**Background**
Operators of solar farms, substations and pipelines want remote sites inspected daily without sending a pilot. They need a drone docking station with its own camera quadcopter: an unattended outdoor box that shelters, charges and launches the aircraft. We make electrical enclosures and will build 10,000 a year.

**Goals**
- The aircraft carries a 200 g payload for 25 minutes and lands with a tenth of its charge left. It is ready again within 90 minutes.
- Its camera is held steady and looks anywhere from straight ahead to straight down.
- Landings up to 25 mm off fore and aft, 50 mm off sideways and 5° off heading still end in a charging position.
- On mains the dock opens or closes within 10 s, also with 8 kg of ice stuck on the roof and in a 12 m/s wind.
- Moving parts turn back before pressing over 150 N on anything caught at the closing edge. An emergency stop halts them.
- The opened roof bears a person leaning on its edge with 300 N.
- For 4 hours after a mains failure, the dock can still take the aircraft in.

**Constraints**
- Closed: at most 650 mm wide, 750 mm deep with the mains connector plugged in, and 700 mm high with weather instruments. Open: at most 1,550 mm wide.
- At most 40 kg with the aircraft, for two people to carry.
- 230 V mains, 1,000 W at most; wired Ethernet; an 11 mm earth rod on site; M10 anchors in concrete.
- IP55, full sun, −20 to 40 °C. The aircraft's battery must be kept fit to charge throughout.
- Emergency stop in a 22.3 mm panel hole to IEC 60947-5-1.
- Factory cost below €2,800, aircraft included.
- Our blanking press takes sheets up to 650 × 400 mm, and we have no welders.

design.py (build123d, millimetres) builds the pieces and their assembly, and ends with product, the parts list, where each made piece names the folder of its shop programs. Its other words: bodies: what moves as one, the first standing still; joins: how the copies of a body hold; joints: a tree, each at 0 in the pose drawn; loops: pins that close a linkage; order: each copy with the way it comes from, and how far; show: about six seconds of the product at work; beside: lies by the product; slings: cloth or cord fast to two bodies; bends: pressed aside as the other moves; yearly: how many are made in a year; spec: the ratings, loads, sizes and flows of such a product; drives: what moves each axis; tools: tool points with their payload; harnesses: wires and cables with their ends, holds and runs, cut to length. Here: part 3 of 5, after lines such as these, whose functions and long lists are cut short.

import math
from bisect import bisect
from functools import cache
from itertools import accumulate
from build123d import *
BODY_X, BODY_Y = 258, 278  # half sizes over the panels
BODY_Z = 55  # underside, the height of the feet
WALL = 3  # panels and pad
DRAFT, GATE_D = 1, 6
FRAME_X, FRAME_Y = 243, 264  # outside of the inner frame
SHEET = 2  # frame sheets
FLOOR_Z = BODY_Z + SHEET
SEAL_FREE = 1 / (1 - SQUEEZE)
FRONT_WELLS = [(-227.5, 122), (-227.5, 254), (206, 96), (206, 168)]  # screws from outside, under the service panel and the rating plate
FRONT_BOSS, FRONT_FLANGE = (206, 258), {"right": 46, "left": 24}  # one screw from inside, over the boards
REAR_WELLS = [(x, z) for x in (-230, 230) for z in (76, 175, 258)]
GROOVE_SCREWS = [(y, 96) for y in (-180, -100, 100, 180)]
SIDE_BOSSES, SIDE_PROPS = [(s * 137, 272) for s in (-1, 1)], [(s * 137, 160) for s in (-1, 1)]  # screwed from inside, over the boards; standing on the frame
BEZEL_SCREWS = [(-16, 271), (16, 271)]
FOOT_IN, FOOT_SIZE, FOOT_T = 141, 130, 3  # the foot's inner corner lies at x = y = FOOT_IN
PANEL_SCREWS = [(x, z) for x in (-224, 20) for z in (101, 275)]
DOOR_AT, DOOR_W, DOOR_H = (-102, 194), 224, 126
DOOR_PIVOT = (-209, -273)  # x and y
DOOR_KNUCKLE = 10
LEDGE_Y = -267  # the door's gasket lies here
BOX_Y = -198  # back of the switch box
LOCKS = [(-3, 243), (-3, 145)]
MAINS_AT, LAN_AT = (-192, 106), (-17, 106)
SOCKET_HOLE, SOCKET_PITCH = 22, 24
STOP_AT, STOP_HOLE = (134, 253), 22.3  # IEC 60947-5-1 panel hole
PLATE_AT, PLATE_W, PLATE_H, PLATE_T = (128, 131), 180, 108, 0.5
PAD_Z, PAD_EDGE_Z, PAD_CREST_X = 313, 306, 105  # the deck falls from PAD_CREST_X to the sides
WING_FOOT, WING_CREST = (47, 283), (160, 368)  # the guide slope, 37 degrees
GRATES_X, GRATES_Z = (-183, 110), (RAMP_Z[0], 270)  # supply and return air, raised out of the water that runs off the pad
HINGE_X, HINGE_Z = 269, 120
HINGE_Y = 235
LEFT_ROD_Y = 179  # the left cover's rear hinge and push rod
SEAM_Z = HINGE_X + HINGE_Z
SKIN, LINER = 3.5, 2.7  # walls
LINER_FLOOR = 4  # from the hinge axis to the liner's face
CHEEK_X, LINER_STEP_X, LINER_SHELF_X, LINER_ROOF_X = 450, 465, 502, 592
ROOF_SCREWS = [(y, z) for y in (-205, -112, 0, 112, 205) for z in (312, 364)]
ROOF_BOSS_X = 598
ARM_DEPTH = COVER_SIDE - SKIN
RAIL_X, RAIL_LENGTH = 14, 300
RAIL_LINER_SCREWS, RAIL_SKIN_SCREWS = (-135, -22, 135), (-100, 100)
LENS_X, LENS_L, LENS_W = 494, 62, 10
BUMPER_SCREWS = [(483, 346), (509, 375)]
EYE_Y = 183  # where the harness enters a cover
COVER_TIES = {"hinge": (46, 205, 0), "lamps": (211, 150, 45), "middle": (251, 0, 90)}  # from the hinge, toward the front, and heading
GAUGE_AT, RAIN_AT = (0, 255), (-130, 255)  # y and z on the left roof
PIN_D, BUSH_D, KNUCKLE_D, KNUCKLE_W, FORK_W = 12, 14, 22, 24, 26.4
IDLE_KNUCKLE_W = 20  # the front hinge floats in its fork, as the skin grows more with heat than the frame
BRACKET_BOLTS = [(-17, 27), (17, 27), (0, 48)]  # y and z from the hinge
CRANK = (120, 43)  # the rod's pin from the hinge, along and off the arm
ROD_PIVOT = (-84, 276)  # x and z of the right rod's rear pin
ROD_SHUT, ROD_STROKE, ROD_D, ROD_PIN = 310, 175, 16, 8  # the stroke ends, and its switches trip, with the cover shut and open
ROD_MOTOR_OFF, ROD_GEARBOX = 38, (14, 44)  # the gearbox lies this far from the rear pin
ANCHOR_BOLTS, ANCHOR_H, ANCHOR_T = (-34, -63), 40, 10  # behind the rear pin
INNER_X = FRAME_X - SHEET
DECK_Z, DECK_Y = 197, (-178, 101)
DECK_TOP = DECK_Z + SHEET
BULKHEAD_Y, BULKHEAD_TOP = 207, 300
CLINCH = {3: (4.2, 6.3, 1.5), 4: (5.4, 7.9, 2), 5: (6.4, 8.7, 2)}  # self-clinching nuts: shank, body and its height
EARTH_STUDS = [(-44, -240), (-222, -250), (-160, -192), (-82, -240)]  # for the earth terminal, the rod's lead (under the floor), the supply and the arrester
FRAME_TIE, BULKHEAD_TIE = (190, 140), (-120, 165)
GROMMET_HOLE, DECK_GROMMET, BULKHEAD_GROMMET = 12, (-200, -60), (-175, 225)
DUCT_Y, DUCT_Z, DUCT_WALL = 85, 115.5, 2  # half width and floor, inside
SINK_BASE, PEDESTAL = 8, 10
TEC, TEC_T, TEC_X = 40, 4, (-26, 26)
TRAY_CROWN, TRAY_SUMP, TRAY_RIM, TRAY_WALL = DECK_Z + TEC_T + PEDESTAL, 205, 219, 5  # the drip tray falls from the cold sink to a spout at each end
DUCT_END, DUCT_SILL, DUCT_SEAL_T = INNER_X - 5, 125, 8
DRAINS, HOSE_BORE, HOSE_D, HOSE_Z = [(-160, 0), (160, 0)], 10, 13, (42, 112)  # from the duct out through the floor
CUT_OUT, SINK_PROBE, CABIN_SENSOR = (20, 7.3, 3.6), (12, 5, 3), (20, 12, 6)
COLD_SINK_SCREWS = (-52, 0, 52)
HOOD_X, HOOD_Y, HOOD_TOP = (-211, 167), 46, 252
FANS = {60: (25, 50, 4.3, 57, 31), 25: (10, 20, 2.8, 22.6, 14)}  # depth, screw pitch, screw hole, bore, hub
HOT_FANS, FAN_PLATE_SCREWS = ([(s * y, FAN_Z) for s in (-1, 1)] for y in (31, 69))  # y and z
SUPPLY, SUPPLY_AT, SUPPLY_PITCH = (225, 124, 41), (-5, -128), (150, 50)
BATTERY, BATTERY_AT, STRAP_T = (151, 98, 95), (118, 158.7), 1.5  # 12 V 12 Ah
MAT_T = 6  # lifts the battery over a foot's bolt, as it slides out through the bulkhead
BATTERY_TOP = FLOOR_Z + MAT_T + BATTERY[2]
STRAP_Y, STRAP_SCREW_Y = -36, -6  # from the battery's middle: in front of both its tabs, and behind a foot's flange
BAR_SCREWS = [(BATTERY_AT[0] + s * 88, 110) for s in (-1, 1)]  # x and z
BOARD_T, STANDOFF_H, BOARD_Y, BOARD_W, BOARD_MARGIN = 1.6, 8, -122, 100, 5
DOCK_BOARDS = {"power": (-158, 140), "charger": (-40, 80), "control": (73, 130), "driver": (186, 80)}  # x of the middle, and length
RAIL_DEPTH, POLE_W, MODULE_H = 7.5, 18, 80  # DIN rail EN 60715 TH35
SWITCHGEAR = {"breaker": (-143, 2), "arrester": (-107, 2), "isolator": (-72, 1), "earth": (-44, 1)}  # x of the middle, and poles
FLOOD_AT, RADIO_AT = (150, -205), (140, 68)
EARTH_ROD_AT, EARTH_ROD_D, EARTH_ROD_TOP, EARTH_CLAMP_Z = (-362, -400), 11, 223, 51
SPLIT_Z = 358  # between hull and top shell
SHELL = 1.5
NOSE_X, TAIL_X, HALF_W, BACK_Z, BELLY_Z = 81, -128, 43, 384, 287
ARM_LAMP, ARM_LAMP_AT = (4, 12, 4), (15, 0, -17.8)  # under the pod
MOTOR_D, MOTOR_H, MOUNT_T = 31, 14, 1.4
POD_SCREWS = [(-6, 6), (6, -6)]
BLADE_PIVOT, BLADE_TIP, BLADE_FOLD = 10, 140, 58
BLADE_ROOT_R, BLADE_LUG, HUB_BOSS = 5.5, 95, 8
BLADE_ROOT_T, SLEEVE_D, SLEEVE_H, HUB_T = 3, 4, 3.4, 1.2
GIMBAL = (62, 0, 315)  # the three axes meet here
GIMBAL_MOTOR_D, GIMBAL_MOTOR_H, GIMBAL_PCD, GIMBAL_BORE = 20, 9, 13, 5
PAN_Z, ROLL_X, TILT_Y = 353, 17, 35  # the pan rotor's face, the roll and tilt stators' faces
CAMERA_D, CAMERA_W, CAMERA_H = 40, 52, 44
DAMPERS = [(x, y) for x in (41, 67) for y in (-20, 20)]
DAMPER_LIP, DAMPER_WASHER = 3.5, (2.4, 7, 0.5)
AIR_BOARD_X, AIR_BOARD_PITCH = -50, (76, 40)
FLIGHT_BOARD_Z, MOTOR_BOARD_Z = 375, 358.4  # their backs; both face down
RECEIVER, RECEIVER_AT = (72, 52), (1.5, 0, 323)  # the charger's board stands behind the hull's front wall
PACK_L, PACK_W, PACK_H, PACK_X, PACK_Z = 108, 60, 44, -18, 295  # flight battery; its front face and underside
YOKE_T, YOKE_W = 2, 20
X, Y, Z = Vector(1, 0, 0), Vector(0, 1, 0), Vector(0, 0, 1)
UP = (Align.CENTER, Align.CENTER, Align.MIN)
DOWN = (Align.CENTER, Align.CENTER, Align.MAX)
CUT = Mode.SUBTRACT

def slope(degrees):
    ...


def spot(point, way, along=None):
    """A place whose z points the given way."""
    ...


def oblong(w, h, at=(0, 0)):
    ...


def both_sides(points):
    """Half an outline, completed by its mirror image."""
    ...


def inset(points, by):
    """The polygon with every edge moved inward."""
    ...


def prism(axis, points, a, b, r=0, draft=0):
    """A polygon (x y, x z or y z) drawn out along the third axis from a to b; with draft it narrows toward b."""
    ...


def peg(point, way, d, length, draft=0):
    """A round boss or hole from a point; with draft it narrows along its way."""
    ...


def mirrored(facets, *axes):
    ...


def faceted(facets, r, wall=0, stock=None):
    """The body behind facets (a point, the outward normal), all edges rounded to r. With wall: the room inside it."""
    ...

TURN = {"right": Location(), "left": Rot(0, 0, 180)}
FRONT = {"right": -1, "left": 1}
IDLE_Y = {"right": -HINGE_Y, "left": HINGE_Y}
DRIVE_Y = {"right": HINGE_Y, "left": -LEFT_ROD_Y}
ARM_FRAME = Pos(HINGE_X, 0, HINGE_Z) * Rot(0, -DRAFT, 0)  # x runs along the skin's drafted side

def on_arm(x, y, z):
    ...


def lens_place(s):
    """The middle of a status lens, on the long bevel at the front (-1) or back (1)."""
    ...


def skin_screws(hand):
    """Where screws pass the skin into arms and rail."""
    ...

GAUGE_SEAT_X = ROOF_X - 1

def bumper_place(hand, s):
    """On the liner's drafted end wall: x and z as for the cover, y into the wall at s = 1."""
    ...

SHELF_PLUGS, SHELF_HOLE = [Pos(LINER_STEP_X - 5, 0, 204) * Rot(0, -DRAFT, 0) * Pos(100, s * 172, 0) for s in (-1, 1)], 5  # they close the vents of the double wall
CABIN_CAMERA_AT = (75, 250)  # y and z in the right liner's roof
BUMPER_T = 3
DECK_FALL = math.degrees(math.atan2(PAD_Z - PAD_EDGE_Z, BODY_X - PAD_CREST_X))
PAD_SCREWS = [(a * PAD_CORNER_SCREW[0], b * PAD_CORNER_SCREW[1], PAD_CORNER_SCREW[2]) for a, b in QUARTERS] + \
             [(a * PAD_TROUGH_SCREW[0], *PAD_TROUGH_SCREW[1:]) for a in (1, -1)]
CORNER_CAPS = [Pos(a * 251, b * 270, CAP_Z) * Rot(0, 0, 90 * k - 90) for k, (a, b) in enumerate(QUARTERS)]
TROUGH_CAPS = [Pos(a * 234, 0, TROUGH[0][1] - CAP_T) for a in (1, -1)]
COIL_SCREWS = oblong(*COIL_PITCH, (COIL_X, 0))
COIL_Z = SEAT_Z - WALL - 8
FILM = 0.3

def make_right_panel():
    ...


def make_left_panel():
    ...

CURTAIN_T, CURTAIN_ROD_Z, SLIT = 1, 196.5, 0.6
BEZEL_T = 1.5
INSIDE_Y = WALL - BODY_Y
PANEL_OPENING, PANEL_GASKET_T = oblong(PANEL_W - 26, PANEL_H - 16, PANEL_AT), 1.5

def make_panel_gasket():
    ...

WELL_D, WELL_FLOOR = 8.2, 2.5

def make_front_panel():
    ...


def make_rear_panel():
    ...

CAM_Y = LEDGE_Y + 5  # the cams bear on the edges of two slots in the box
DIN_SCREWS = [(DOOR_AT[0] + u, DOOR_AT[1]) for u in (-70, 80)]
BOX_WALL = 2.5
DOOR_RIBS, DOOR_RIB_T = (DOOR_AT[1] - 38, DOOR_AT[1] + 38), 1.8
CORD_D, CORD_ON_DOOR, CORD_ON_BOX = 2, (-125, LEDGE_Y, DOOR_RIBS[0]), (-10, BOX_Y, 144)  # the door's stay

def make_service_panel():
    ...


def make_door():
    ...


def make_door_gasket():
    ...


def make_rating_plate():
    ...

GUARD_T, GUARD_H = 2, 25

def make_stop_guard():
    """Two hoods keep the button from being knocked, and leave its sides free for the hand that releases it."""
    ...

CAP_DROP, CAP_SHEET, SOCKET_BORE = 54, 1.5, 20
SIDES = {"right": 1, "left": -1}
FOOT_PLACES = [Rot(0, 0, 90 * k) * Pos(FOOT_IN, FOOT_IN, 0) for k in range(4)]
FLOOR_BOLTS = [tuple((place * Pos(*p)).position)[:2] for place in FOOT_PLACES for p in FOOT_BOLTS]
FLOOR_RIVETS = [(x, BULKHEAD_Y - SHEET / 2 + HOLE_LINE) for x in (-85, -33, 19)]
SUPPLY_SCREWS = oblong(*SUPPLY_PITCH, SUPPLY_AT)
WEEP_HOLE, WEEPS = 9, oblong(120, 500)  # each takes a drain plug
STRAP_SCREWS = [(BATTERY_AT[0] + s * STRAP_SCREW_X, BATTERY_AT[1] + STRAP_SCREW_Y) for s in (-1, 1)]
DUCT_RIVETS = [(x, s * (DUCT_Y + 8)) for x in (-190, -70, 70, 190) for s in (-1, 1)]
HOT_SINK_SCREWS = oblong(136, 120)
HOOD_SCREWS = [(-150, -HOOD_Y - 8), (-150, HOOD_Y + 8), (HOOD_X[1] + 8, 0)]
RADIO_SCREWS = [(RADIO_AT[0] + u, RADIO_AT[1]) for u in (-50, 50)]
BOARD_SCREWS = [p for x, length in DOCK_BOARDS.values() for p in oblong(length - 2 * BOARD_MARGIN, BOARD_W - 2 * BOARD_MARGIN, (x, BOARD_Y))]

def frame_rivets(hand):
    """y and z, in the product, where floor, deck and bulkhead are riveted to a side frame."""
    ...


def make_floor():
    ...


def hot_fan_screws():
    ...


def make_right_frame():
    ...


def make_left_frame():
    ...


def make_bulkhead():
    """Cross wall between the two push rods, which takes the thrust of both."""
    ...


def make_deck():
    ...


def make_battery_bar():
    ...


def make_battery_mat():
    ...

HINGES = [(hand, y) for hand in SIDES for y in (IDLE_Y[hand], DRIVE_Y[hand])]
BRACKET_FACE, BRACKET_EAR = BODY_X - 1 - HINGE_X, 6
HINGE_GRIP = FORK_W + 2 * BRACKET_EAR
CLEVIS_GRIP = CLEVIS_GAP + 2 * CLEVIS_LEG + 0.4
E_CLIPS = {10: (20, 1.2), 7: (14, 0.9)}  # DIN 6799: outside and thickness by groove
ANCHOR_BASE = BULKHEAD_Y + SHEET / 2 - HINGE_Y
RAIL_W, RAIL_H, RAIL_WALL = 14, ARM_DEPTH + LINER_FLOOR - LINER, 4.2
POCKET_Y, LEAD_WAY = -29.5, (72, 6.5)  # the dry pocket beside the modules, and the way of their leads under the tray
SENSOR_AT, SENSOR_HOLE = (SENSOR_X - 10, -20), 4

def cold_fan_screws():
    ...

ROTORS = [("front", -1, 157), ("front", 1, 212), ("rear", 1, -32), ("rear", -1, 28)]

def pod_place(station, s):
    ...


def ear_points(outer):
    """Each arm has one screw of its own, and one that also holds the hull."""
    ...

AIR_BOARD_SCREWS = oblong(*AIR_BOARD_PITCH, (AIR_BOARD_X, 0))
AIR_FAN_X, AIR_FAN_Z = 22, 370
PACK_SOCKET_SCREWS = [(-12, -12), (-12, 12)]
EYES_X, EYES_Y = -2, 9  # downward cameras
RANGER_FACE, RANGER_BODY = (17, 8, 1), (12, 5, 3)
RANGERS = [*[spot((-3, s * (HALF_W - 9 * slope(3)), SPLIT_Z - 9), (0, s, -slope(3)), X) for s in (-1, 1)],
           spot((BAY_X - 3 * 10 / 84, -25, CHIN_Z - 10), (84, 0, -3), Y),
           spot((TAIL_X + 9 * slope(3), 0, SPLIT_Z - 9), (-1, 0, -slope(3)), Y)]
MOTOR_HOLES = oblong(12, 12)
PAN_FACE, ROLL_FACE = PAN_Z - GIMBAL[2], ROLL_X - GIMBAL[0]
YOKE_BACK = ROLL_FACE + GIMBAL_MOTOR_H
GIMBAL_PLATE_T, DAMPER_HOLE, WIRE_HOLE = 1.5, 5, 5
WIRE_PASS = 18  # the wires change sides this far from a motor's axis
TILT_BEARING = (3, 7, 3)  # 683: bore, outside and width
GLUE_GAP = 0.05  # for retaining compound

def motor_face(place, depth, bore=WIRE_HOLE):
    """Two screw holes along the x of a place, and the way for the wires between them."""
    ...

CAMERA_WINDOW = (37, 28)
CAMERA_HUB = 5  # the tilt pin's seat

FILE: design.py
@cache
def camera_body(wall):
    sides = mirrored([((CAMERA_D / 2, 0, 0), (1, slope(DRAFT), 0)), ((0, 0, CAMERA_H / 2), (0, slope(DRAFT), 1))], 0, 2)
    return faceted(sides + [((0, CAMERA_W / 2, 0), (0, 1, 0)), ((0, -12, 0), (0, -1, 0))], 7, wall)


def camera_window():
    return prism("y", oblong(10, CAMERA_WINDOW[1] + 1, (CAMERA_D / 2, 0)), 0, CAMERA_WINDOW[0] / 2 + 0.2, draft=DRAFT)


@cache
def make_camera_half():
    """Two of these close round the camera module; one takes the tilt motor, the other the pin."""
    with BuildPart() as half:
        add(camera_body(0))
        add([camera_body(SHELL), camera_window()], mode=CUT)
        split(bisect_by=Plane.XZ, keep=Keep.BOTTOM)
        add(peg((0, CAMERA_W / 2 - CAMERA_HUB, 0), Y, 5.8, CAMERA_HUB - 1, -DRAFT))
        add([*motor_face(spot((0, CAMERA_W / 2, 0), -Y, X), SHELL, 0), peg((0, CAMERA_W / 2, 0), -Y, TILT_BEARING[0], CAMERA_HUB)], mode=CUT)
    return half.part


# ---------------------------------------------------------------- Standard parts
HEADS = {"ISO7380": {3: (5.7, 1.65), 4: (7.6, 2.2), 5: (9.5, 2.75)}, "ISO7045": {1.6: (3.2, 1.3), 2: (4, 1.6), 3: (5.6, 2.4)}, "ISO4762": {3: (5.5, 3)}, "fan": {5: (7.5, 1.8)}}
NUTS = {3: (5.5, 2.4), 4: (7, 3.2), 6: (10, 5.2), 8: (13, 6.8)}  # across flats, and height


@cache
def screw(kind, d, length):
    with BuildPart() as part:
        if kind == "ISO4017":
            with BuildSketch():
                RegularPolygon(NUTS[d][0] / 2, 6, major_radius=False)
            extrude(amount=5.3)
        else:
            across, high = (1.9 * d, 0.83 * d) if kind == "TAPPING" else HEADS[kind][d]
            Cylinder(across / 2, high, align=UP)
            fillet(part.edges().group_by(Axis.Z)[-1], high * {"ISO7380": 0.8, "ISO4762": 0.1}.get(kind, 0.45))
            with BuildSketch(Plane.XY.offset(high)):
                if kind in ("ISO7380", "ISO4762"):
                    RegularPolygon(0.31 * d, 6, major_radius=False)
                else:
                    Rectangle(d, d / 4)
                    Rectangle(d / 4, d)
            extrude(amount=-high / 2, mode=CUT)
        point = 0.8 * d if kind == "TAPPING" else 0.12 * d
        Cylinder(d / 2, length - point, align=DOWN)
        with Locations((0, 0, -length)):
            Cone(0.1 * d if kind == "TAPPING" else 0.38 * d, d / 2, point, align=UP)
    return part.part


@cache
def sunk_screw(d, length):
    """ISO 10642; its top lies at z = 0."""
    with BuildPart() as part:
        Cylinder(d / 2, length, align=DOWN)
        chamfer(part.edges().group_by(Axis.Z)[0], d / 10)
        Cone(d / 2, 1.12 * d, 0.62 * d, align=DOWN)
        with BuildSketch():
            RegularPolygon(0.31 * d, 6, major_radius=False)
        extrude(amount=-0.4 * d, mode=CUT)
    return part.part


@cache
def nut(d, insert=0):
    with BuildPart() as part:
        with BuildSketch():
            RegularPolygon(NUTS[d][0] / 2, 6, major_radius=False)
        extrude(amount=NUTS[d][1])
        if insert:
            Cylinder(NUTS[d][0] / 2 - 0.8, NUTS[d][1] + insert, align=UP)
        Hole(d / 2)
    return part.part


@cache
def ring(bore, outside, high):
    """Washers, spacers, standoffs and bearing rings."""
    with BuildPart() as part:
        Cylinder(outside / 2, high, align=UP)
        Hole(bore / 2)
    return part.part


@cache
def dowel(d, length, ends=(0, -1)):
    with BuildPart() as part:
        Cylinder(d / 2, length, align=UP)
        chamfer([part.edges().filter_by(GeomType.CIRCLE).sort_by(Axis.Z)[k] for k in ends], d / 10)
    return part.part


@cache
def clinch_nut(d):
    shank, body, high = CLINCH[d]
    with BuildPart() as part:
        Cylinder(body / 2, high, align=UP)
        Cylinder(shank / 2, 0.9, align=DOWN)
        Hole(d / 2)
    return part.part


@cache
def e_clip(groove):
    outside, thick = E_CLIPS[groove]
    with BuildPart() as part:
        add(ring(groove, outside, thick))
        add(prism("z", [(0, -0.42 * groove), (outside, -0.42 * groove), (outside, 0.42 * groove), (0, 0.42 * groove)], 0, thick), mode=CUT)
    return part.part


@cache
def blind_rivet():
    """As set in two sheets."""
    grip = 2 * SHEET
    with BuildPart() as part:
        with BuildSketch(Plane.XZ):
            Polygon((0, -grip - 4), (2.1, -grip - 4), (2.9, -grip - 1.4), (2.6, -grip), (2, -grip), (2, 0), (4.2, 0), (4.2, 0.6), (2.7, 1.4), (1.2, 1.7), (1.2, 0.5), (0, 0.5), align=None)
        revolve(axis=Axis.Z)
    return part.part


@cache
def flanged_bush():
    with BuildPart() as part:
        Cylinder(BUSH_D / 2, 8, align=DOWN)
        chamfer(part.edges().group_by(Axis.Z)[0], 0.4)
        Cylinder(10, 1, align=UP)
        Hole(PIN_D / 2)
    return part.part


@cache
def damper(hole, bore, panel, lip):
    """Its tapered nose is pulled up through the panel, which lies from z = 0 upward."""
    inner, r, rim = bore / 2, hole / 2, hole / 2 + 1.2
    with BuildPart() as part:
        with BuildSketch(Plane.XZ) as half:
            Polygon((inner, -lip), (rim, -lip), (rim, 0), (r, 0), (r, panel), (rim, panel), (r, panel + lip), (inner, panel + lip), align=None)
            fillet(half.vertices().sort_by_distance((rim, -lip))[0], 0.6)
        revolve(axis=Axis.Z)
    return part.part


@cache
def push_in_grommet(hole, bore, panel):
    """Its tapered nose is pushed down through the panel, which lies from z = 0 upward."""
    inner, r = bore / 2, hole / 2
    with BuildPart() as part:
        with BuildSketch(Plane.XZ):
            Polygon((inner, -2), (r - 0.5, -2), (r + 0.7, 0), (r, 0), (r, panel), (r + 2, panel), (r + 1.5, panel + 2), (inner, panel + 2), align=None)
        revolve(axis=Axis.Z)
    return part.part


@cache
def wire_bush():
    with BuildPart() as part:
        Cylinder(WIRE_HOLE / 2 + 1, 0.5, align=UP)
        Cylinder((WIRE_HOLE - GLUE_GAP) / 2, 1.4, align=DOWN)
        Hole(4.2 / 2)
    return part.part


TIE_MOUNT_H = 3.4


@cache
def tie_mount():
    """The bundle lies along x on its bridge."""
    with BuildPart() as part:
        add([prism("z", oblong(13, 13), 0, 1, 1), prism("z", oblong(7, 4), 0, TIE_MOUNT_H)])
        add(prism("z", oblong(3.4, 6), 1, TIE_MOUNT_H - 1), mode=CUT)
    return part.part


# ---------------------------------------------------------------- Bought units
def block(size, at=(0, 0, 0), r=0):
    """A box that stands on a point."""
    return prism("z", oblong(*size[:2], at[:2]), at[2], at[2] + size[2], r)


ROD_GLAND = (-34, 0, 4)


@cache
def actuator_housing():
    """The rear pin lies along y through the origin, the rod points to +z and the motor lies at -x."""
    (low, high), top = ROD_GEARBOX, ROD_SHUT - ROD_D
    with BuildPart() as housing:
        with BuildSketch(Plane.XY.offset(low)):
            with Locations((-ROD_MOTOR_OFF / 2, 0)):
                SlotCenterToCenter(ROD_MOTOR_OFF, 42)
        extrude(amount=high - low)
        fillet(housing.edges().group_by(Axis.Z)[0] + housing.edges().group_by(Axis.Z)[-1], 2.5)
        add([block((20, ROD_D, low)), peg((0, -ROD_D / 2, 0), Y, 20, ROD_D), peg(ROD_GLAND, Z, 10, low),
             peg((0, 0, high), Z, 28, top - high), peg((0, 0, top), -Z, 31, 14), peg((-ROD_MOTOR_OFF, 0, high), Z, 36, 64)])
        add([peg((0, -10, 0), Y, ROD_PIN + 0.1, 20), peg((0, 0, high - 2), Z, ROD_D + 0.3, ROD_SHUT)], mode=CUT)
    return housing.part


@cache
def actuator_rod():
    """About its pin."""
    with BuildPart() as rod:
        add(peg((0, 0, ROD_D / 2 + 1), -Z, ROD_D, ROD_SHUT + ROD_D / 2 + 1 - ROD_GEARBOX[1]))
        chamfer(rod.edges().group_by(Axis.Z)[-1], 2)
        add(peg((0, -10, 0), Y, ROD_PIN + 0.1, 20), mode=CUT)
    return rod.part


@cache
def fan_frame(size):
    """The air leaves at z = 0, the leads at -y."""
    depth, pitch, hole, bore, hub = FANS[size]
    with BuildPart() as frame:
        add([block((size, size, 4), (0, 0, z), (size - pitch) * 0.42) for z in (0, depth - 4)] + [peg((0, 0, 0), Z, size - 0.4, depth)])
        add([peg((0, 0, 0), Z, bore, depth), *[peg((*p, 0), Z, hole, depth) for p in oblong(pitch, pitch)]], mode=CUT)
        add([peg((0, 0, 0), Z, hub, depth / 8), block((bore + 1, size / 20, depth / 8)), block((size / 20, bore + 1, depth / 8))])
    return frame.part


@cache
def fan_rotor(size):
    depth, _, _, bore, hub = FANS[size]
    low, high = depth / 8 + 0.3, depth - 0.5
    vane = lambda k: Rot(0, 0, k * 360 / 7) * Pos(0, 0, (low + high) / 2) * Rot(40, 0, 0) * prism("x", oblong(0.72 * depth, size / 70), 0.3 * hub, 0.47 * bore)
    with BuildPart() as rotor:
        add([peg((0, 0, low), Z, hub, high - low), *[vane(k) for k in range(7)]])
    return rotor.part


STOP_PANEL, STOP_DEEP = WALL + GUARD_T, 47


def stop_body():
    with BuildPart() as body:
        Cylinder(29.5 / 2, 2.5, align=UP)
        fillet(body.edges().group_by(Axis.Z)[-1], 1.2)
        Cylinder(11, 13, align=DOWN)
        add(peg((0, 0, 2.5), -Z, 18.3, 6), mode=CUT)
    return body.part


def stop_head():
    with BuildPart() as head:
        add(peg((0, 0, 8), Z, 38, 11))
        fillet(head.edges().group_by(Axis.Z)[-1], 4)
        add(peg((0, 0, 8), Z, 40, 5))
        with PolarLocations(20.6, 24):
            Cylinder(1.5, 60, mode=CUT)  # flutes, for twisting it free
        add(peg((0, 0, 1.7), Z, 18, 12))
        for k in range(3):  # arcs show the way to turn
            add(Pos(0, 0, 18.6) * Rot(0, 0, 120 * k) * (Solid.make_cylinder(11.5, 1, angle=75) - Solid.make_cylinder(10, 1)), mode=CUT)
    return head.part


def stop_contacts():
    with BuildPart() as contacts:
        add([block((29.5, 29.5, 6), (0, 0, -19), 2), *[block((9.7, 38, STOP_DEEP - 19), (x, 0, -STOP_DEEP)) for x in (-5, 5)]])
    return contacts.part


@cache
def lock_barrel():
    """Its flange bears on the door at z = 0."""
    with BuildPart() as barrel:
        add([peg((0, 0, 0), Z, 14, 1.2, 30), peg((0, 0, 0), -Z, 10, CAM_Y + BODY_Y - 0.2)])
        Hole(7.1 / 2)
    return barrel.part


@cache
def lock_nut():
    with BuildPart() as part:
        with BuildSketch():
            RegularPolygon(6.5, 6, major_radius=False)
            Circle(5, mode=CUT)
        extrude(amount=3)
    return part.part


@cache
def lock_cam():
    """Plug and tongue; the tongue points to +y, and its ramps draw the door onto its gasket."""
    deep = CAM_Y + BODY_Y
    with BuildPart() as cam:
        add([peg((0, 0, 1), -Z, 7, deep + 2), block((9, 19, 0.8), (0, 4.5, -deep - 2), 4), prism("z", oblong(9, 19, (0, 4.5)), -deep - 1.2, -deep, 4, 60)])
        with BuildSketch(Plane.XY.offset(1)):
            RegularPolygon(1.5, 6, major_radius=False)
        extrude(amount=-4, mode=CUT)
    return cam.part


def door_cord():
    """Folded under the switchgear. It is taut before the door meets its frame, and so spares the hinge."""
    knot, fold, (x, y, z), (u, v, low) = 2.5, -163, CORD_ON_DOOR, CORD_ON_BOX
    ends = (x, y, z + DOOR_RIB_T / 2 + knot - 0.3), (u, v + BOX_WALL + knot - 0.25, low)
    with BuildPart() as cord:
        with BuildLine():
            FilletPolyline(ends[0], (x, y, low), (fold, y, low), (fold, y + 20, low), (u, y + 20, low), ends[1], radius=7)
        with BuildSketch(Plane(ends[0])):
            Circle(CORD_D / 2)
        sweep()
        with Locations(*ends):
            Sphere(knot)
    return cord.part


SOCKET_FLANGE, SOCKET_DEEP = 3, 24


@cache
def panel_socket(mains):
    """A sealed bayonet socket, for mains or RJ45; its flange bears at z = 0."""
    with BuildPart() as socket:
        add([block((31, 33, SOCKET_FLANGE), r=4), peg((0, 0, 0), Z, 25, 13), peg((0, 0, 0), -Z, SOCKET_HOLE - 0.3, SOCKET_DEEP), block((8, 5, 11), (0, 13.5, 0), 1)])
        add([peg((*p, 0), Z, 3.2, SOCKET_FLANGE) for p in oblong(SOCKET_PITCH, SOCKET_PITCH)], mode=CUT)
        add(peg((0, 0, 13), -Z, SOCKET_BORE, 10 if mains else 8), mode=CUT)
    return socket.part


PLUG_LENGTH = 72


def mains_plug():
    with BuildPart() as plug:
        with BuildSketch(Plane.XZ):
            Polygon((0, 3), (10, 3), (10, 13), (14.5, 13), (14.5, 36), (13, 38), (13, 46), (11, 47), (11, 50), (0, 50), align=None)
        revolve(axis=Axis.Z)
        with BuildSketch(Plane.XY.offset(50)):
            RegularPolygon(12, 6, major_radius=False)
        extrude(amount=13)
        add(peg((0, 0, 63), Z, 23, PLUG_LENGTH - 63, 25))
    return plug.part


def earth_rod():
    """Drawn down to the level of the feet."""
    return dowel(EARTH_ROD_D, EARTH_ROD_TOP, (-1,))


def earth_clamp():
    with BuildPart() as clamp:
        add([block((32, 17, 16), (4, 0, -8), 4), peg((-12, 0, 0), -X, 8, 8)])
        with BuildSketch(Plane.YZ.offset(-25)):
            RegularPolygon(6.5, 6, major_radius=False)
        extrude(amount=5)
        Hole(EARTH_ROD_D / 2)
    return clamp.part


SUPPLY_TERMINAL_X, SUPPLY_TERMINAL_Z = 2 - SUPPLY[0] / 2, 20


def power_supply():
    """Its terminals look to -x."""
    length, width, height = SUPPLY
    with BuildPart() as supply:
        add([block((length - 17, width, height), (8.5, 0, 0)), block((length, width, 1.5)), block((15, 88, 28), (SUPPLY_TERMINAL_X + 7.5, -14, 0))])
        add([peg((SUPPLY_TERMINAL_X + 7, -14 + 9.5 * k, 28), Z, 6.6, 2.5) for k in range(-4, 5)])
        add([peg((*p, 0), Z, 4, 5) for p in oblong(*SUPPLY_PITCH)] + [peg((70, 0, height), -Z, 58, 1)] + [block((4, 90, 1), (-80 + 9 * k, 0, height - 1)) for k in range(12)], mode=CUT)
    return supply.part


BATTERY_TABS = [(-62, -21), (-62, 21)]


def backup_battery():
    with BuildPart() as battery:
        add(block(BATTERY))
        fillet(battery.edges().group_by(Axis.Z)[-1], 2)
        add([block((0.8, 6.3, 8), (*p, BATTERY[2])) for p in BATTERY_TABS])
    return battery.part


def din_rail():
    """EN 60715 TH35-7.5, along x."""
    half = [(13.5, 0), (13.5, RAIL_DEPTH - 1), (17.5, RAIL_DEPTH - 1), (17.5, RAIL_DEPTH), (12.5, RAIL_DEPTH), (12.5, 1)]
    with BuildPart() as rail:
        add(prism("x", both_sides(half), DIN_SCREWS[0][0] - 10, DIN_SCREWS[1][0] + 10))
        add([peg((x, 0, 0), Z, 4.5, 1) for x, _ in DIN_SCREWS], mode=CUT)
    return rail.part


@cache
def din_module(poles, lever):
    """It stands on the rail's face at z = 0, and its two catches reach behind the rail's edges."""
    half = poles * POLE_W / 2 - 0.1
    side = [(17.6, 0), (17.6, -1.05), (17, -1.05), (18, -3), (19.5, -3), (19.5, 0), (MODULE_H / 2, 0), (MODULE_H / 2, 40), (22.5, 40), (22.5, 58)]
    with BuildPart() as module:
        add(prism("x", both_sides(side), -half, half))
        add(block((2 * half - 4, 7, 7), (0, 5, 58), 1) if lever else block((2 * half - 6, 36, 2), (0, 0, 58), 2))
    return module.part


def comb_busbar():
    """Links the breaker's upper terminals to the arrester's."""
    with BuildPart() as busbar:
        add(block((4 * POLE_W - 6, 7, 14), (0, MODULE_H / 2 + 3.5, 14), 1))
    return busbar.part


@cache
def plain_unit(size, r=0):
    """Modules, coils, aerials and strips that are plain slabs outside."""
    with BuildPart() as unit:
        add(block(size, r=r))
    return unit.part


def cabin_sensor():
    """Its split, barbed stud snaps into the hood, which lies under z = 0."""
    with BuildPart() as sensor:
        add([block(CABIN_SENSOR, r=2), peg((0, 0, 0), -Z, SENSOR_HOLE - 0.1, DUCT_WALL), peg((0, 0, -DUCT_WALL), -Z, SENSOR_HOLE + 0.4, 3, 12)])
        add([prism("z", oblong(1.6, 6), -6, 4), ring(SENSOR_HOLE - 0.1, SENSOR_HOLE + 2, 4)], mode=CUT)
    return sensor.part


RADIO = (86, 38, 22)


def radio_unit():
    with BuildPart() as unit:
        add([block(RADIO, r=2), block((112, 14, 2), r=3)])
        add([peg((x - RADIO_AT[0], 0, 0), Z, 4.5, 2) for x, _ in RADIO_SCREWS], mode=CUT)
    return unit.part


GAUGE_SCREW, MAST_H, GAUGE_H = 21, 116, 145


def wind_gauge():
    """Mast with the outside camera and its lamp."""
    with BuildPart() as gauge:
        with BuildSketch(Plane.XZ):
            Polygon((0, 0), (27, 0), (27, 7), (13, 11), (11, 62), (20, 70), (20, 100), (9, 108), (9, MAST_H), (2, MAST_H), (2, MAST_H + 16), (0, MAST_H + 16), align=None)
        revolve(axis=Axis.Z)
        add([peg((0, 0, 89), Y, 14, 23), peg((0, 0, 76), Y, 6, 21)])
        add([peg((s * GAUGE_SCREW, 0, 0), Z, 4, 6) for s in (-1, 1)], mode=CUT)
    return gauge.part


def wind_cups():
    z, reach, cup = GAUGE_H - 13, 36, 13
    with BuildPart() as cups:
        add(peg((0, 0, MAST_H + 0.3), Z, 18, 22, 6))
        for k in range(3):
            turn = Rot(0, 0, 120 * k)
            add([turn * peg((0, -3, z), X, 4, reach), turn * peg((reach, 0, z), -Y, 2 * cup, cup, 32)])
            add(turn * peg((reach, 0, z), -Y, 2 * cup - 3, cup - 1.5, 32), mode=CUT)
        add(peg((0, 0, MAST_H), Z, 4.1, 16.2), mode=CUT)
    return cups.part


def rain_gauge():
    with BuildPart() as gauge:
        Cylinder(27, 12, align=UP)
        fillet(gauge.edges().group_by(Axis.Z)[-1], 4)
        add([peg((s * GAUGE_SCREW, 0, 0), Z, 4, 6) for s in (-1, 1)], mode=CUT)
    return gauge.part


def cabin_camera():
    with BuildPart() as camera:
        add([block((26, 26, 10), r=2), peg((0, 0, 0), -Z, 15.6, LINER + 1)])
    return camera.part


STATOR_BASE = 3.4


@cache
def rotor_stator():
    with BuildPart() as stator:
        add([peg((0, 0, 0), Z, MOTOR_D, STATOR_BASE), peg((0, 0, 0), Z, 12, STATOR_BASE + 6.4)])
        with Locations((0, 0, STATOR_BASE + 0.4)), PolarLocations(8.5, 12):
            Box(8.6, 2.6, 5.6, align=UP)  # wound poles
        add([peg((*p, 0), Z, 2, 3.2) for p in MOTOR_HOLES] + [peg((0, 0, 2), Z, 4.05, 9)], mode=CUT)
    return stator.part

@cache
def rotor_bell():
    with BuildPart() as bell:
        add(peg((0, 0, MOTOR_H), -Z, MOTOR_D, MOTOR_H - STATOR_BASE - 0.3))
        chamfer(bell.edges().group_by(Axis.Z)[-1], 1.2)
        add(peg((0, 0, 0), Z, 26.6, MOTOR_H - 4), mode=CUT)
        with Locations(*[Rot(0, 0, a) * Pos(9.5, 0, MOTOR_H) for a in (60, 120, 240, 300)]):
            Cylinder(2.6, 10, mode=CUT)  # cooling holes
        add([peg((s * BLADE_PIVOT, 0, MOTOR_H), -Z, 2, 4) for s in (-1, 1)], mode=CUT)
        add([peg((0, 0, 2.2), Z, 4, MOTOR_H - 4), peg((0, 0, MOTOR_H), Z, HUB_BOSS, SLEEVE_H - 0.1)])
    return bell.part


@cache
def gimbal_motor(rotor):
    """One half of a flat motor with a hollow shaft; the stator stands on z = 0."""
    middle = GIMBAL_MOTOR_H / 2
    with BuildPart() as half:
        if rotor:
            add([peg((0, 0, GIMBAL_MOTOR_H), -Z, GIMBAL_MOTOR_D, middle - 0.2), peg((0, 0, 1.1), Z, 8, middle)])
        else:
            add(peg((0, 0, 0), Z, GIMBAL_MOTOR_D, middle) - peg((0, 0, 1), Z, 8.05, middle))
        add([peg((0, 0, 0), Z, GIMBAL_BORE, GIMBAL_MOTOR_H), *[peg((s * GIMBAL_PCD / 2, 0, rotor * (GIMBAL_MOTOR_H - 3.2)), Z, 1.6, 3.2) for s in (-1, 1)]], mode=CUT)
    return half.part


GLASS_X = CAMERA_D / 2 - 1.6


def camera_module():
    """Wide and tele camera in one block, which the halves hold by their two hubs."""
    with BuildPart() as module:
        add([prism("x", oblong(CAMERA_W - 2 * CAMERA_HUB, 32), -14, 6, 3), prism("x", inset(oblong(*CAMERA_WINDOW), 0.5), 6, GLASS_X, 3)])
        add([peg((GLASS_X, y, z), -X, d, 3, 35) for y, z, d in ((-6.5, -2, 19), (10, 5, 11))], mode=CUT)
    return module.part


def down_cameras():
    with BuildPart() as module:
        add([block((8, 2 * EYES_Y + 9, 5), r=1), *[peg((0, s * EYES_Y, 0), -Z, 5.8, SHELL) for s in (-1, 1)]])
    return module.part


@cache
def range_sensor():
    """Its dark window lies on the hull at z = 0."""
    with BuildPart() as sensor:
        add([block(RANGER_FACE, r=2), block(RANGER_BODY, (0, 0, -RANGER_BODY[2]), 1)])
    return sensor.part


@cache
def arm_lamp():
    with BuildPart() as lamp:
        add(block(ARM_LAMP, r=1.9))
        fillet(lamp.edges().group_by(Axis.Z)[0], 0.8)
    return lamp.part


def flight_battery():
    """Its contacts lie at x = 0; two sprung latches catch behind the hull's rear wall."""
    catch = 2.3 - PACK_L
    with BuildPart() as pack:
        add(prism("x", oblong(PACK_W, PACK_H, (0, PACK_H / 2)), -PACK_L - 7, 0, 5))
        chamfer(pack.edges().group_by(Axis.X)[-1], 2)
        for s in (-1, 1):
            y = s * PACK_W / 2
            add(prism("z", [(catch, y - s), (catch, y + s * 1.6), (catch + 4, y), (catch + 4, y - s)], 17, 27))
            add(prism("z", oblong(30, 7, (catch + 2, y - s)), 16, 28) - prism("z", oblong(31, 3, (catch + 2, y)), 17, 27), mode=CUT)
    return pack.part


PACK_SOCKET_X = PACK_SOCKET_SCREWS[0][0]


def pack_socket():
    with BuildPart() as socket:
        add([block((2 * (PACK_SOCKET_X - PACK_X), 19, 14), r=1), block((7, 30, 2), r=2)])
        add([peg((0, y, 0), Z, 2.4, 2) for _, y in PACK_SOCKET_SCREWS], mode=CUT)
    return socket.part


def beacon():
    with BuildPart() as lamp:
        Cylinder(3.48, 7, align=UP)
        fillet(lamp.edges().group_by(Axis.Z)[-1], 2.5)
    return lamp.part


# ---------------------------------------------------------------- Where the copies stand
def each_side(places):
    """Places on the right side, then on the left; places(hand) gives them as on the right."""
    return [TURN[hand] * place for hand in SIDES for place in places(hand)]


def on_front(at, y=-BODY_Y):
    return spot((at[0], y, at[1]), -Y, X)


def on_side(x, y=0, z=0):
    return spot((x, y, z), X, Y)


def upward(points, z):
    return [Pos(*p, z) for p in points]


def downward(points, z):
    return [spot((*p, z), -Z, X) for p in points]


def opposite(places, by):
    """Facing the other way, at the far side of what a screw passes."""
    return [place * spot((0, 0, -by), -Z, X) for place in places]


def rod_pivot(hand):
    return Vector(ROD_PIVOT[0], DRIVE_Y[hand], ROD_PIVOT[1])


def crank_pin(hand):
    return on_arm(CRANK[0], DRIVE_Y[hand], CRANK[1])


ROD_WAY = (crank_pin("right") - rod_pivot("right")).normalized()
INBOARD = {hand: -math.copysign(1, y) for hand, y in DRIVE_Y.items()}
HUBS = [pod_place(station, s) * Pos(0, 0, MOUNT_T + MOTOR_H) * Rot(0, 0, heading + 90) for station, s, heading in ROTORS]
PIVOTS = [hub * Rot(0, 0, 90 - 90 * k) * Pos(BLADE_PIVOT, 0, 0) * Rot(0, 0, -k * BLADE_FOLD) for hub in HUBS for k in (1, -1)]
BLADES = [(f"Blade {hand}", 2 * (k // 4) + k % 2 + 1) for k, hand in enumerate(["ccw", "ccw", "cw", "cw"] * 2)]  # name and number, pivot by pivot
GIMBAL_MOTORS = [Pos(GIMBAL) * place for place in (spot((0, 0, PAN_FACE + GIMBAL_MOTOR_H), -Z, X), spot((ROLL_FACE, 0, 0), X, Z), spot((0, TILT_Y, 0), -Y, X))]
GIMBAL_PLATE_Z = PAN_Z + GIMBAL_MOTOR_H
SOCKETS = [on_front(at, -BODY_Y - CAP_SHEET) for at in (MAINS_AT, LAN_AT)]
STOP_PLACE = on_front(STOP_AT, -BODY_Y - GUARD_T)
MODULES = {name: on_front((x, DOOR_AT[1]), BOX_Y - RAIL_DEPTH) for name, (x, _) in SWITCHGEAR.items()}
GAUGES = [TURN["left"] * on_side(GAUGE_SEAT_X, *at) for at in (GAUGE_AT, RAIN_AT)]
BOARD_Z = DECK_TOP + STANDOFF_H
BOARD_PLACES = {**{name: Pos(x, BOARD_Y, BOARD_Z) for name, (x, _) in DOCK_BOARDS.items()},
                "flight": spot((AIR_BOARD_X, 0, FLIGHT_BOARD_Z), -Z, X), "motor": spot((AIR_BOARD_X, 0, MOTOR_BOARD_Z), -Z, X), "receiver": spot(RECEIVER_AT, -X, -Y)}
LAMP, HEATER, AERIAL, AIR_AERIAL = (50, LENS_W + 4, 3), (7, 400, 1.5), (44, 12, 1), (28, 7, 1.4)
CHARGING_COIL, PICKUP_COIL, RTK_AERIAL, PATCH_AERIAL, FLOOD_SENSOR = (46, 62, 7.5), (44, 56, 4), (50, 20, 8), (25, 25, 5), (30, 18, 10)
HEATER_PLACE = spot((601, 0, SEAM_Z - 3.59), (0.01, 0, -1), (1, 0, 0.01))
CREST_Y, CREST_Z = 172, WING_CREST[1] - WALL  # under the flat tops of the pad's wings
RTK_PLACE = spot((0, -CREST_Y, CREST_Z), -Z, X)
AIR_FAN = spot((AIR_FAN_X, 0, AIR_FAN_Z + 4), X, Z)
COLD_FAN = spot((GRATES_X[1], 0, HOOD_TOP - DUCT_WALL), -Z, -X)
SINK_PROBE_PLACE = spot((18, POCKET_Y + 5, TRAY_CROWN), -Z, X)
CABIN_SENSOR_PLACE = spot((*SENSOR_AT, HOOD_TOP - DUCT_WALL), -Z, Y)
CABIN_CAMERA = on_side(LINER_ROOF_X + LINER, *CABIN_CAMERA_AT)
TILT_PIVOT = Pos(GIMBAL) * spot((0, -TILT_Y - YOKE_T, 0), Y)
EARTH_CLAMP = Pos(*EARTH_ROD_AT, EARTH_CLAMP_Z) * Rot(0, 0, 30)

PLACES = {
    "Foot": FOOT_PLACES,
    "Foot bolt": upward(FLOOR_BOLTS, FLOOR_Z),
    "Foot nut": downward(FLOOR_BOLTS, BODY_Z - FOOT_T),
    "Earth stud": [spot((*p, FLOOR_Z), -Z, X) if k == 1 else Pos(*p, BODY_Z) for k, p in enumerate(EARTH_STUDS)],
    "Earth nut": [spot((*p, BODY_Z - 1), -Z, X) if k == 1 else Pos(*p, FLOOR_Z + 1) for k, p in enumerate(EARTH_STUDS)],
    "Floor rivet": downward(FLOOR_RIVETS, BODY_Z),
    "Side rivet": [spot((s * FRAME_X, y, z), X * s) for hand, s in SIDES.items() for row in frame_rivets(hand).values() for y, z in row],
    "Duct rivet": upward(DUCT_RIVETS, DECK_TOP),
    "Strap nut": downward(STRAP_SCREWS, BODY_Z),
    "Drain plug": upward(WEEPS, BODY_Z),
    "Strap screw": upward(STRAP_SCREWS, FLOOR_Z + STRAP_T),
    "Supply screw": downward(SUPPLY_SCREWS, BODY_Z),
    "Deck nut": downward(HOOD_SCREWS + RADIO_SCREWS, DECK_Z),
    "Hood screw": upward(HOOD_SCREWS, DECK_TOP + 2.5),
    "Radio screw": upward(RADIO_SCREWS, DECK_TOP + 2),
    "Standoff": upward(BOARD_SCREWS, DECK_Z),
    "Board screw": upward(BOARD_SCREWS, BOARD_Z + BOARD_T),
    "Grommet": [Pos(*DECK_GROMMET, DECK_Z), spot((BULKHEAD_GROMMET[0], BULKHEAD_Y - SHEET / 2, BULKHEAD_GROMMET[1]), Y)],
    "Hot sink screw": upward(HOT_SINK_SCREWS, DECK_TOP),
    "Peltier module": [Pos(x, 0, DECK_Z) for x in TEC_X],
    "Cut-out": [Pos(-10, POCKET_Y + 5.5, DECK_Z), spot((0, POCKET_Y + 5, TRAY_CROWN), -Z, X)],  # on the hot and the cold sink
    "Duct seal": each_side(lambda hand: [on_side(INNER_X - DUCT_SEAL_T)]),
    "Drain hose": upward(DRAINS, HOSE_Z[0]),
    "Cold sink washer": [Pos(x, 0, DECK_Z + TEC_T + PEDESTAL + 4) for x in COLD_SINK_SCREWS],
    "Cold sink screw": [Pos(x, 0, DECK_Z + TEC_T + PEDESTAL + 4.5) for x in COLD_SINK_SCREWS],
    "Hot fan": [on_side(-FRAME_X, y, z) for y, z in HOT_FANS],
    "Hot fan screw": [spot((-FRAME_X - SHEET, y, z), -X, Y) for y, z in hot_fan_screws()],
    "Fan plate screw": [spot((-FRAME_X - SHEET, y, z), -X, Y) for y, z in FAN_PLATE_SCREWS],
    "Cold fan screw": upward(cold_fan_screws(), HOOD_TOP),
    "Rod anchor": [Pos(ROD_PIVOT[0], HINGE_Y, ROD_PIVOT[1]), Pos(-ROD_PIVOT[0], LEFT_ROD_Y, ROD_PIVOT[1]) * TURN["left"]],
    "Anchor screw": each_side(lambda hand: [spot(rod_pivot(hand) + (x, ANCHOR_BASE + ANCHOR_T, 0), Y) for x in ANCHOR_BOLTS]),
    "Actuator": each_side(lambda hand: [spot(rod_pivot(hand), ROD_WAY, ROD_WAY.cross(Y))]),
    "Actuator rod": each_side(lambda hand: [spot(crank_pin(hand), ROD_WAY, ROD_WAY.cross(Y))]),
    "Anchor pin": each_side(lambda hand: [spot(rod_pivot(hand) + Y * CLEVIS_GRIP / 2, Y, -Z)]),
    "Crank pin": each_side(lambda hand: [spot(crank_pin(hand) + Y * INBOARD[hand] * CLEVIS_GRIP / 2, Y * INBOARD[hand], -Z)]),
    "Hinge bracket": [TURN[hand] * Pos(HINGE_X, y, HINGE_Z) for hand, y in HINGES],
    "Bracket screw": [TURN[hand] * on_side(HINGE_X + BRACKET_FACE, y + u, HINGE_Z + v) for hand, y in HINGES for u, v in BRACKET_BOLTS],
    "Hinge arm": each_side(lambda hand: [ARM_FRAME * Pos(0, IDLE_Y[hand], 0)]),
    "Drive arm": each_side(lambda hand: [ARM_FRAME * Pos(0, DRIVE_Y[hand], 0)]),
    "Hinge bush": [TURN[hand] * spot((HINGE_X, y + s * (IDLE_KNUCKLE_W if y == IDLE_Y[hand] else KNUCKLE_W) / 2, HINGE_Z), Y * s) for hand, y in HINGES for s in (-1, 1)],
    "Hinge pin": [TURN[hand] * spot((HINGE_X, y - HINGE_GRIP / 2, HINGE_Z), -Y, -Z) for hand, y in HINGES],
    "Edge rail": each_side(lambda hand: [ARM_FRAME * Pos(RAIL_X, 0, RAIL_H / 2 - ARM_DEPTH)]),
    "Cable eye": each_side(lambda hand: [ARM_FRAME * Pos(0, FRONT[hand] * EYE_Y, 0)]),
    "Cover tie mount": each_side(lambda hand: [ARM_FRAME * Pos(x, FRONT[hand] * y, -ARM_DEPTH) * Rot(0, 0, -FRONT[hand] * heading) for x, y, heading in COVER_TIES.values()]),
    "Frame tie mount": [*each_side(lambda hand: [spot((INNER_X, FRONT[hand] * FRAME_TIE[0], FRAME_TIE[1]), -X, Z)]), on_front(BULKHEAD_TIE, BULKHEAD_Y - SHEET / 2),
                        Pos(BATTERY_AT[0] - 40, BATTERY_AT[1] + STRAP_Y, BATTERY_TOP + STRAP_T)],
    "Skin screw": each_side(skin_screws),
    "Rail screw": each_side(lambda hand: [ARM_FRAME * Pos(RAIL_X, y, LINER_FLOOR) for y in RAIL_LINER_SCREWS]),
    "Roof screw": each_side(lambda hand: [spot((ROOF_BOSS_X - LINER, *p), -X) for p in ROOF_SCREWS]),
    "Status lens": each_side(lambda hand: [lens_place(s) for s in (-1, 1)]),
    **{f"{hand.capitalize()} bumper": [TURN[hand] * bumper_place(hand, s) * Pos(0, -s * BUMPER_T / 2, 0) for s in (-1, 1)] for hand in SIDES},
    "Bumper screw": each_side(lambda hand: [bumper_place(hand, s) * spot((u, -s * BUMPER_T, v), Y * -s) for s in (-1, 1) for u, v in BUMPER_SCREWS]),
    "Shelf plug": each_side(lambda hand: [place * Pos(0, 0, -LINER) for place in SHELF_PLUGS]),
    "Gauge screw": [gauge * spot((s * GAUGE_SCREW, 0, -SKIN), -Z) for gauge in GAUGES for s in (-1, 1)],
    "Grille": each_side(lambda hand: [Location()]),
    "Cabin seal": each_side(lambda hand: [Location()]),
    "Rod bezel": each_side(lambda hand: [on_side(BODY_X, DRIVE_Y[hand])]),
    "Rod curtain": each_side(lambda hand: [on_side(BODY_X - WALL - CURTAIN_T, DRIVE_Y[hand])]),
    "Bezel screw": each_side(lambda hand: [on_side(BODY_X + BEZEL_T, DRIVE_Y[hand] + y, z) for y, z in BEZEL_SCREWS]),
    "Side seal": each_side(lambda hand: [on_side(BODY_X - WALL)]),
    "End seal": each_side(lambda hand: [on_front((0, 0), INSIDE_Y)]),
    "Side panel screw": each_side(lambda hand: [spot((INNER_X, *p), -X) for p in SIDE_BOSSES]),
    "Groove screw": each_side(lambda hand: [on_side(FRAME_X + WALL, *p) for p in GROOVE_SCREWS]),
    "Front screw": [on_front(p, -FRAME_Y - WELL_FLOOR) for p in FRONT_WELLS],
    "Rear screw": [TURN["left"] * on_front(p, -FRAME_Y - WELL_FLOOR) for p in REAR_WELLS],
    "End panel screw": [spot((FRONT_BOSS[0], SHEET - FRAME_Y, FRONT_BOSS[1]), Y)],
    "Battery bar screw": [spot((x, BULKHEAD_Y + SHEET / 2 + STRAP_T, z), Y) for x, z in BAR_SCREWS],
    "Service screw": [on_front(p, 1.5 - BODY_Y) for p in PANEL_SCREWS],
    "Port cap": [on_front(at) for at in (MAINS_AT, LAN_AT)],
    "Socket screw": [socket * Pos(*p, SOCKET_FLANGE) for socket in SOCKETS for p in oblong(SOCKET_PITCH, SOCKET_PITCH)],
    "Din screw": [on_front(p, BOX_Y - 1) for p in DIN_SCREWS],
    "Door pin": [spot((*DOOR_PIVOT, DOOR_AT[1] + s * (DOOR_H / 2 - DOOR_KNUCKLE)), Z * s) for s in (1, -1)],
    "Lock barrel": [on_front(at) * Rot(0, 0, turn) for at, turn in zip(LOCKS, (0, 180))],
    "Pad screw": [Pos(x, y, z + WALL) for x, y, z in PAD_SCREWS],
    "Corner cap": CORNER_CAPS,
    "Trough cap": TROUGH_CAPS,
    "Marker": each_side(lambda hand: [Pos(PAD_CREST_X, 0, PAD_Z) * Rot(0, DECK_FALL, 0) * Pos(0, 0, FILM / 2) * Rot(flip, 0, 0) for flip in (0, 180)]),
    "Coil screw": downward(COIL_SCREWS, COIL_Z - SHEET),
    "Link aerial": downward([(x, s * CREST_Y) for s in (-1, 1) for x in (-55, 55)], CREST_Z),
    "Motor mount": [pod_place(station, s) for station, s, _ in ROTORS],
    "Rotor stator": [pod_place(station, s) * Pos(0, 0, MOUNT_T) for station, s, _ in ROTORS],
    "Rotor bell": [hub * Pos(0, 0, -MOTOR_H) for hub in HUBS],
    "Motor screw": [pod_place(station, s) * spot((x, s * y, -2), -Z) for station, s, _ in ROTORS for x, y in POD_SCREWS],
    "Blade sleeve": PIVOTS,
    "Hub plate": [hub * Pos(0, 0, SLEEVE_H) for hub in HUBS],
    "Hub screw": [pivot * Pos(0, 0, SLEEVE_H + HUB_T) for pivot in PIVOTS],
    **{hand: [pivot * Pos(0, 0, SLEEVE_H / 2) for pivot, (name, _) in zip(PIVOTS, BLADES) if name == hand] for hand in ("Blade ccw", "Blade cw")},
    "Arm screw": downward(ear_points(False), SPLIT_Z + 0.2),
    "Hull screw": downward(ear_points(True), SPLIT_Z - SHELL),
    "Stack spacer": upward(AIR_BOARD_SCREWS, MOTOR_BOARD_Z),
    "Stack screw": downward(AIR_BOARD_SCREWS, MOTOR_BOARD_Z - BOARD_T),
    "Pack socket screw": upward(PACK_SOCKET_SCREWS, PACK_Z + 2),
    "Range sensor": RANGERS,
    "Arm lamp": [pod_place(station, s) * Pos(ARM_LAMP_AT) for station, s, _ in ROTORS],
    "Air sink": [Pos(AIR_BOARD_X, 0, z) for z in (FLIGHT_BOARD_Z, MOTOR_BOARD_Z)],
    "Air aerial": [spot((-42, s * (HALF_W - 5 * slope(8)), SPLIT_Z + 5), (0, -s, -slope(8)), X) * Pos(0, 0, SHELL) for s in (-1, 1)],
    "Damper": upward(DAMPERS, GIMBAL_PLATE_Z),
    "Damper washer": downward(DAMPERS, GIMBAL_PLATE_Z - DAMPER_LIP),
    "Damper screw": downward(DAMPERS, GIMBAL_PLATE_Z - DAMPER_LIP - DAMPER_WASHER[2]),
    "Gimbal stator": GIMBAL_MOTORS,
    "Stator screw": [motor * spot((s * GIMBAL_PCD / 2, 0, -t), -Z) for motor, t in zip(GIMBAL_MOTORS, (GIMBAL_PLATE_T, YOKE_T, YOKE_T)) for s in (-1, 1)],
    "Rotor screw": [motor * Pos(s * GIMBAL_PCD / 2, 0, GIMBAL_MOTOR_H + t) for motor, t in zip(GIMBAL_MOTORS, (YOKE_T, YOKE_T, SHELL)) for s in (-1, 1)],
    "Wire bush": [Pos(GIMBAL) * spot(at, out) for at, out in (
        ((0, 0, PAN_FACE + GIMBAL_MOTOR_H + GIMBAL_PLATE_T), Z), ((0, 0, PAN_FACE - YOKE_T), -Z), *[((ROLL_FACE - YOKE_T, 0, z), -X) for z in (WIRE_PASS, 0)],
        ((YOKE_BACK + YOKE_T, 0, 0), X), *[((x, TILT_Y + YOKE_T, 0), Y) for x in (-WIRE_PASS, 0)])],
    "Camera half": [Pos(GIMBAL) * Rot(turn, 0, 0) for turn in (0, 180)],
}
PLACES |= {
    "Hot fan rotor": PLACES["Hot fan"],
    "Gimbal rotor": GIMBAL_MOTORS,
    "Lock cam": PLACES["Lock barrel"],
    "Lock nut": opposite(PLACES["Lock barrel"], WALL),
    "Anchor nut": opposite(PLACES["Anchor screw"], ANCHOR_T + SHEET),
    "Bracket nut": opposite(PLACES["Bracket screw"], HINGE_X + BRACKET_FACE - INNER_X),
    "Fan plate nut": opposite(PLACES["Fan plate screw"], 2 * SHEET),
    "Panel nut": opposite(PLACES["Groove screw"], WALL + SHEET) + opposite(PLACES["Front screw"] + PLACES["Rear screw"], WELL_FLOOR + SHEET),
    "Battery bar nut": opposite(PLACES["Battery bar screw"], STRAP_T + SHEET),
    "Pad nut": opposite(PLACES["Pad screw"], WALL + SHEET),
    "Bumper nut": opposite(PLACES["Bumper screw"], BUMPER_T + LINER),
    "Bezel nut": opposite(PLACES["Bezel screw"], BEZEL_T + WALL),
    "Din nut": opposite(PLACES["Din screw"], 1 + BOX_WALL),
    "Hinge clip": opposite(PLACES["Hinge pin"], HINGE_GRIP),
    "Anchor clip": opposite(PLACES["Anchor pin"], CLEVIS_GRIP),
    "Crank clip": opposite(PLACES["Crank pin"], CLEVIS_GRIP),
    "Status lamp": opposite(PLACES["Status lens"], SKIN + 1.5),
}


# ---------------------------------------------------------------- Sockets of the boards: name, kind and the nets pin by pin
POWER_LINK = "+5V GND AUX28 COOL HEAT HOT_FANS COLD_FAN MAINS_OK BAT_SENSE"
CHARGER_LINK = "GND CHG_PWM CHG_ON CHG_SENSE"
DRIVER_LINK = "GND STOP_OK R_IN1 R_IN2 R_PLACE R_END R_AMPS L_IN1 L_IN2 L_PLACE L_END L_AMPS"
STACK_LINK = "+5V +5V +5V GND GND GND SPEED1 SPEED2 SPEED3 SPEED4 SDA SCL PACK_SENSE"
PLUGS = {
    "power": {"J1": ("Supply", "XT60", "GND +28V"), "J2": ("Charger", "XT30 female", "GND CHG28"), "J3": ("Cooler", "VH", "TEC_A TEC_1 TEC_1 TEC_2 TEC_2 TEC_3 TEC_3 TEC_B"),
              "J4": ("Hot fan 1", "XH", "AUX28 HOT_RETURN"), "J5": ("Hot fan 2", "XH", "AUX28 HOT_RETURN"), "J6": ("Cold fan", "PH", "AUX28 COLD_RETURN"),
              "J7": ("Battery", "VH", "BATTERY GND"), "J8": ("Battery switch", "VH", "BAT_FUSED - VBAT"), "J9": ("Drives", "VH", "VBUS - - - GND"), "J10": ("Control", "XH", POWER_LINK)},
    "charger": {"J1": ("Supply", "XT30", "GND CHG28"), "J2": ("Coil", "XT60", "BRIDGE TANK"), "J3": ("Control", "XH", CHARGER_LINK)},
    "control": {"J1": ("Power", "XH", POWER_LINK), "J2": ("Charger", "XH", CHARGER_LINK), "J3": ("Drives", "XH", DRIVER_LINK),
                "J4": ("Right cover", "PH", "+5V GND R_LAMP CABIN_VIDEO AUX28 HEATER_RETURN"), "J5": ("Left cover", "PH", "+5V GND L_LAMP MAST_VIDEO WIND RAIN -"),
                "J6": ("Radio", "PH", "+5V +5V GND GND RADIO_TX RADIO_RX CABIN_VIDEO MAST_VIDEO"), "J7": ("Flood sensor", "PH", "+5V GND FLOOD"),
                "J9": ("Cabin sensor", "PH", "+3V3 GND SDA SCL"), "J10": ("Sink probe", "PH", "SINK_NTC GND")},
    "driver": {"J1": ("Supply", "VH", "VBUS GND"), "J2": ("Stop button", "XH", "+5V STOP_MID STOP_MID STOP_COIL"), "J5": ("Control", "XH", DRIVER_LINK),
               **{ref: (f"{hand} rod", "Micro-Fit", "{0}_OUT1 {0}_OUT2 +5V GND {0}_WIPER {0}_END".format(hand[0])) for ref, hand in (("J3", "Right"), ("J4", "Left"))}},
    "motor": {**{f"J{k}": (f"Motor {k}", "thin wires", f"M{k}_A M{k}_B M{k}_C") for k in range(1, 5)},
              "J5": ("Battery", "XT30", "GND PACK"), "J7": ("Flight board", "SH", STACK_LINK), **{f"J{7 + k}": (f"Lamp {k}", "fine wires", f"LAMP{k} GND") for k in range(1, 5)}},
    "receiver": {"J1": ("Pickup coil", "thick wires", "PICKUP_A PICKUP_B"), "J2": ("Battery", "thick wires", "CHARGE GND"), "J3": ("Thermistor", "fine wires", "PACK_NTC GND")},
    "flight": {"J1": ("Motor board", "SH", STACK_LINK), "J2": ("Pan motor", "SH", "PAN_U PAN_V PAN_W PAN_ANGLE +5V GND"),
               "J3": ("Gimbal", "SH", "ROLL_U ROLL_V ROLL_W ROLL_ANGLE TILT_U TILT_V TILT_W TILT_ANGLE +5V GND USB_N USB_P"),
               "J4": ("Fan", "SH", "+5V FAN_RETURN"), "J5": ("Beacon", "SH", "BEACON_A - BEACON_K"), "J6": ("Down cameras", "SH", "+5V GND VISION_TX VISION_RX"),
               "J8": ("Range sensors", "SH", "+3V3 GND SDA SCL -")},
}


if __name__ == "__main__":
    assembly = Compound(children=[
        Location() * make_floor(),  # Floor-1
        Location() * make_right_frame(),  # Right frame-1
        TURN["left"] * make_left_frame(),  # Left frame-1
        Location() * make_bulkhead(),  # Bulkhead-1
        Location() * make_deck(),  # Deck-1
        Location() * make_right_panel(),  # Right panel-1
        TURN["left"] * make_left_panel(),  # Left panel-1
        Location() * make_front_panel(),  # Front panel-1
        TURN["left"] * make_rear_panel(),  # Rear panel-1
        Location() * make_service_panel(),  # Service panel-1
        Location() * make_door(),  # Door-1
        on_front((0, 0), LEDGE_Y) * make_door_gasket(),  # Door gasket-1
        on_front((0, 0), INSIDE_Y + PANEL_GASKET_T / SEAL_FREE) * make_panel_gasket(),  # Panel gasket-1
        Location() * door_cord(),  # Door cord-1
        on_front(PLATE_AT) * make_rating_plate(),  # Rating plate-1
        on_front(STOP_AT) * make_stop_guard(),  # Stop guard-1
        STOP_PLACE * stop_body(),  # Stop body-1
        STOP_PLACE * stop_head(),  # Stop head-1
        STOP_PLACE * Pos(0, 0, -STOP_PANEL - 6) * ring(22, 29, 6),  # Stop nut-1
        STOP_PLACE * stop_contacts(),  # Stop contacts-1
        SOCKETS[0] * panel_socket(True),  # Mains socket-1
        SOCKETS[0] * mains_plug(),  # Mains plug-1
        SOCKETS[1] * panel_socket(False),  # Network socket-1
        Pos(*EARTH_ROD_AT) * earth_rod(),  # Earth rod-1
        EARTH_CLAMP * earth_clamp(),  # Earth clamp-1
        on_front((0, DOOR_AT[1]), BOX_Y) * din_rail(),  # Din rail-1
        MODULES["breaker"] * din_module(2, True),  # Breaker-1
        MODULES["arrester"] * din_module(2, False),  # Surge arrester-1
        MODULES["isolator"] * din_module(1, True),  # Battery switch-1
        MODULES["earth"] * din_module(1, False),  # Earth terminal-1
        MODULES["breaker"] * Pos(POLE_W, 0, 0) * comb_busbar(),  # Busbar-1
        Pos(*SUPPLY_AT, FLOOR_Z) * power_supply(),  # Power supply-1
        Pos(*BATTERY_AT, FLOOR_Z + MAT_T) * backup_battery(),  # Backup battery-1
        Pos(*BATTERY_AT, FLOOR_Z) * make_battery_mat(),  # Battery mat-1
        spot((BATTERY_AT[0], BULKHEAD_Y + SHEET / 2, BAR_SCREWS[0][1]), Y, X) * make_battery_bar(),  # Battery bar-1
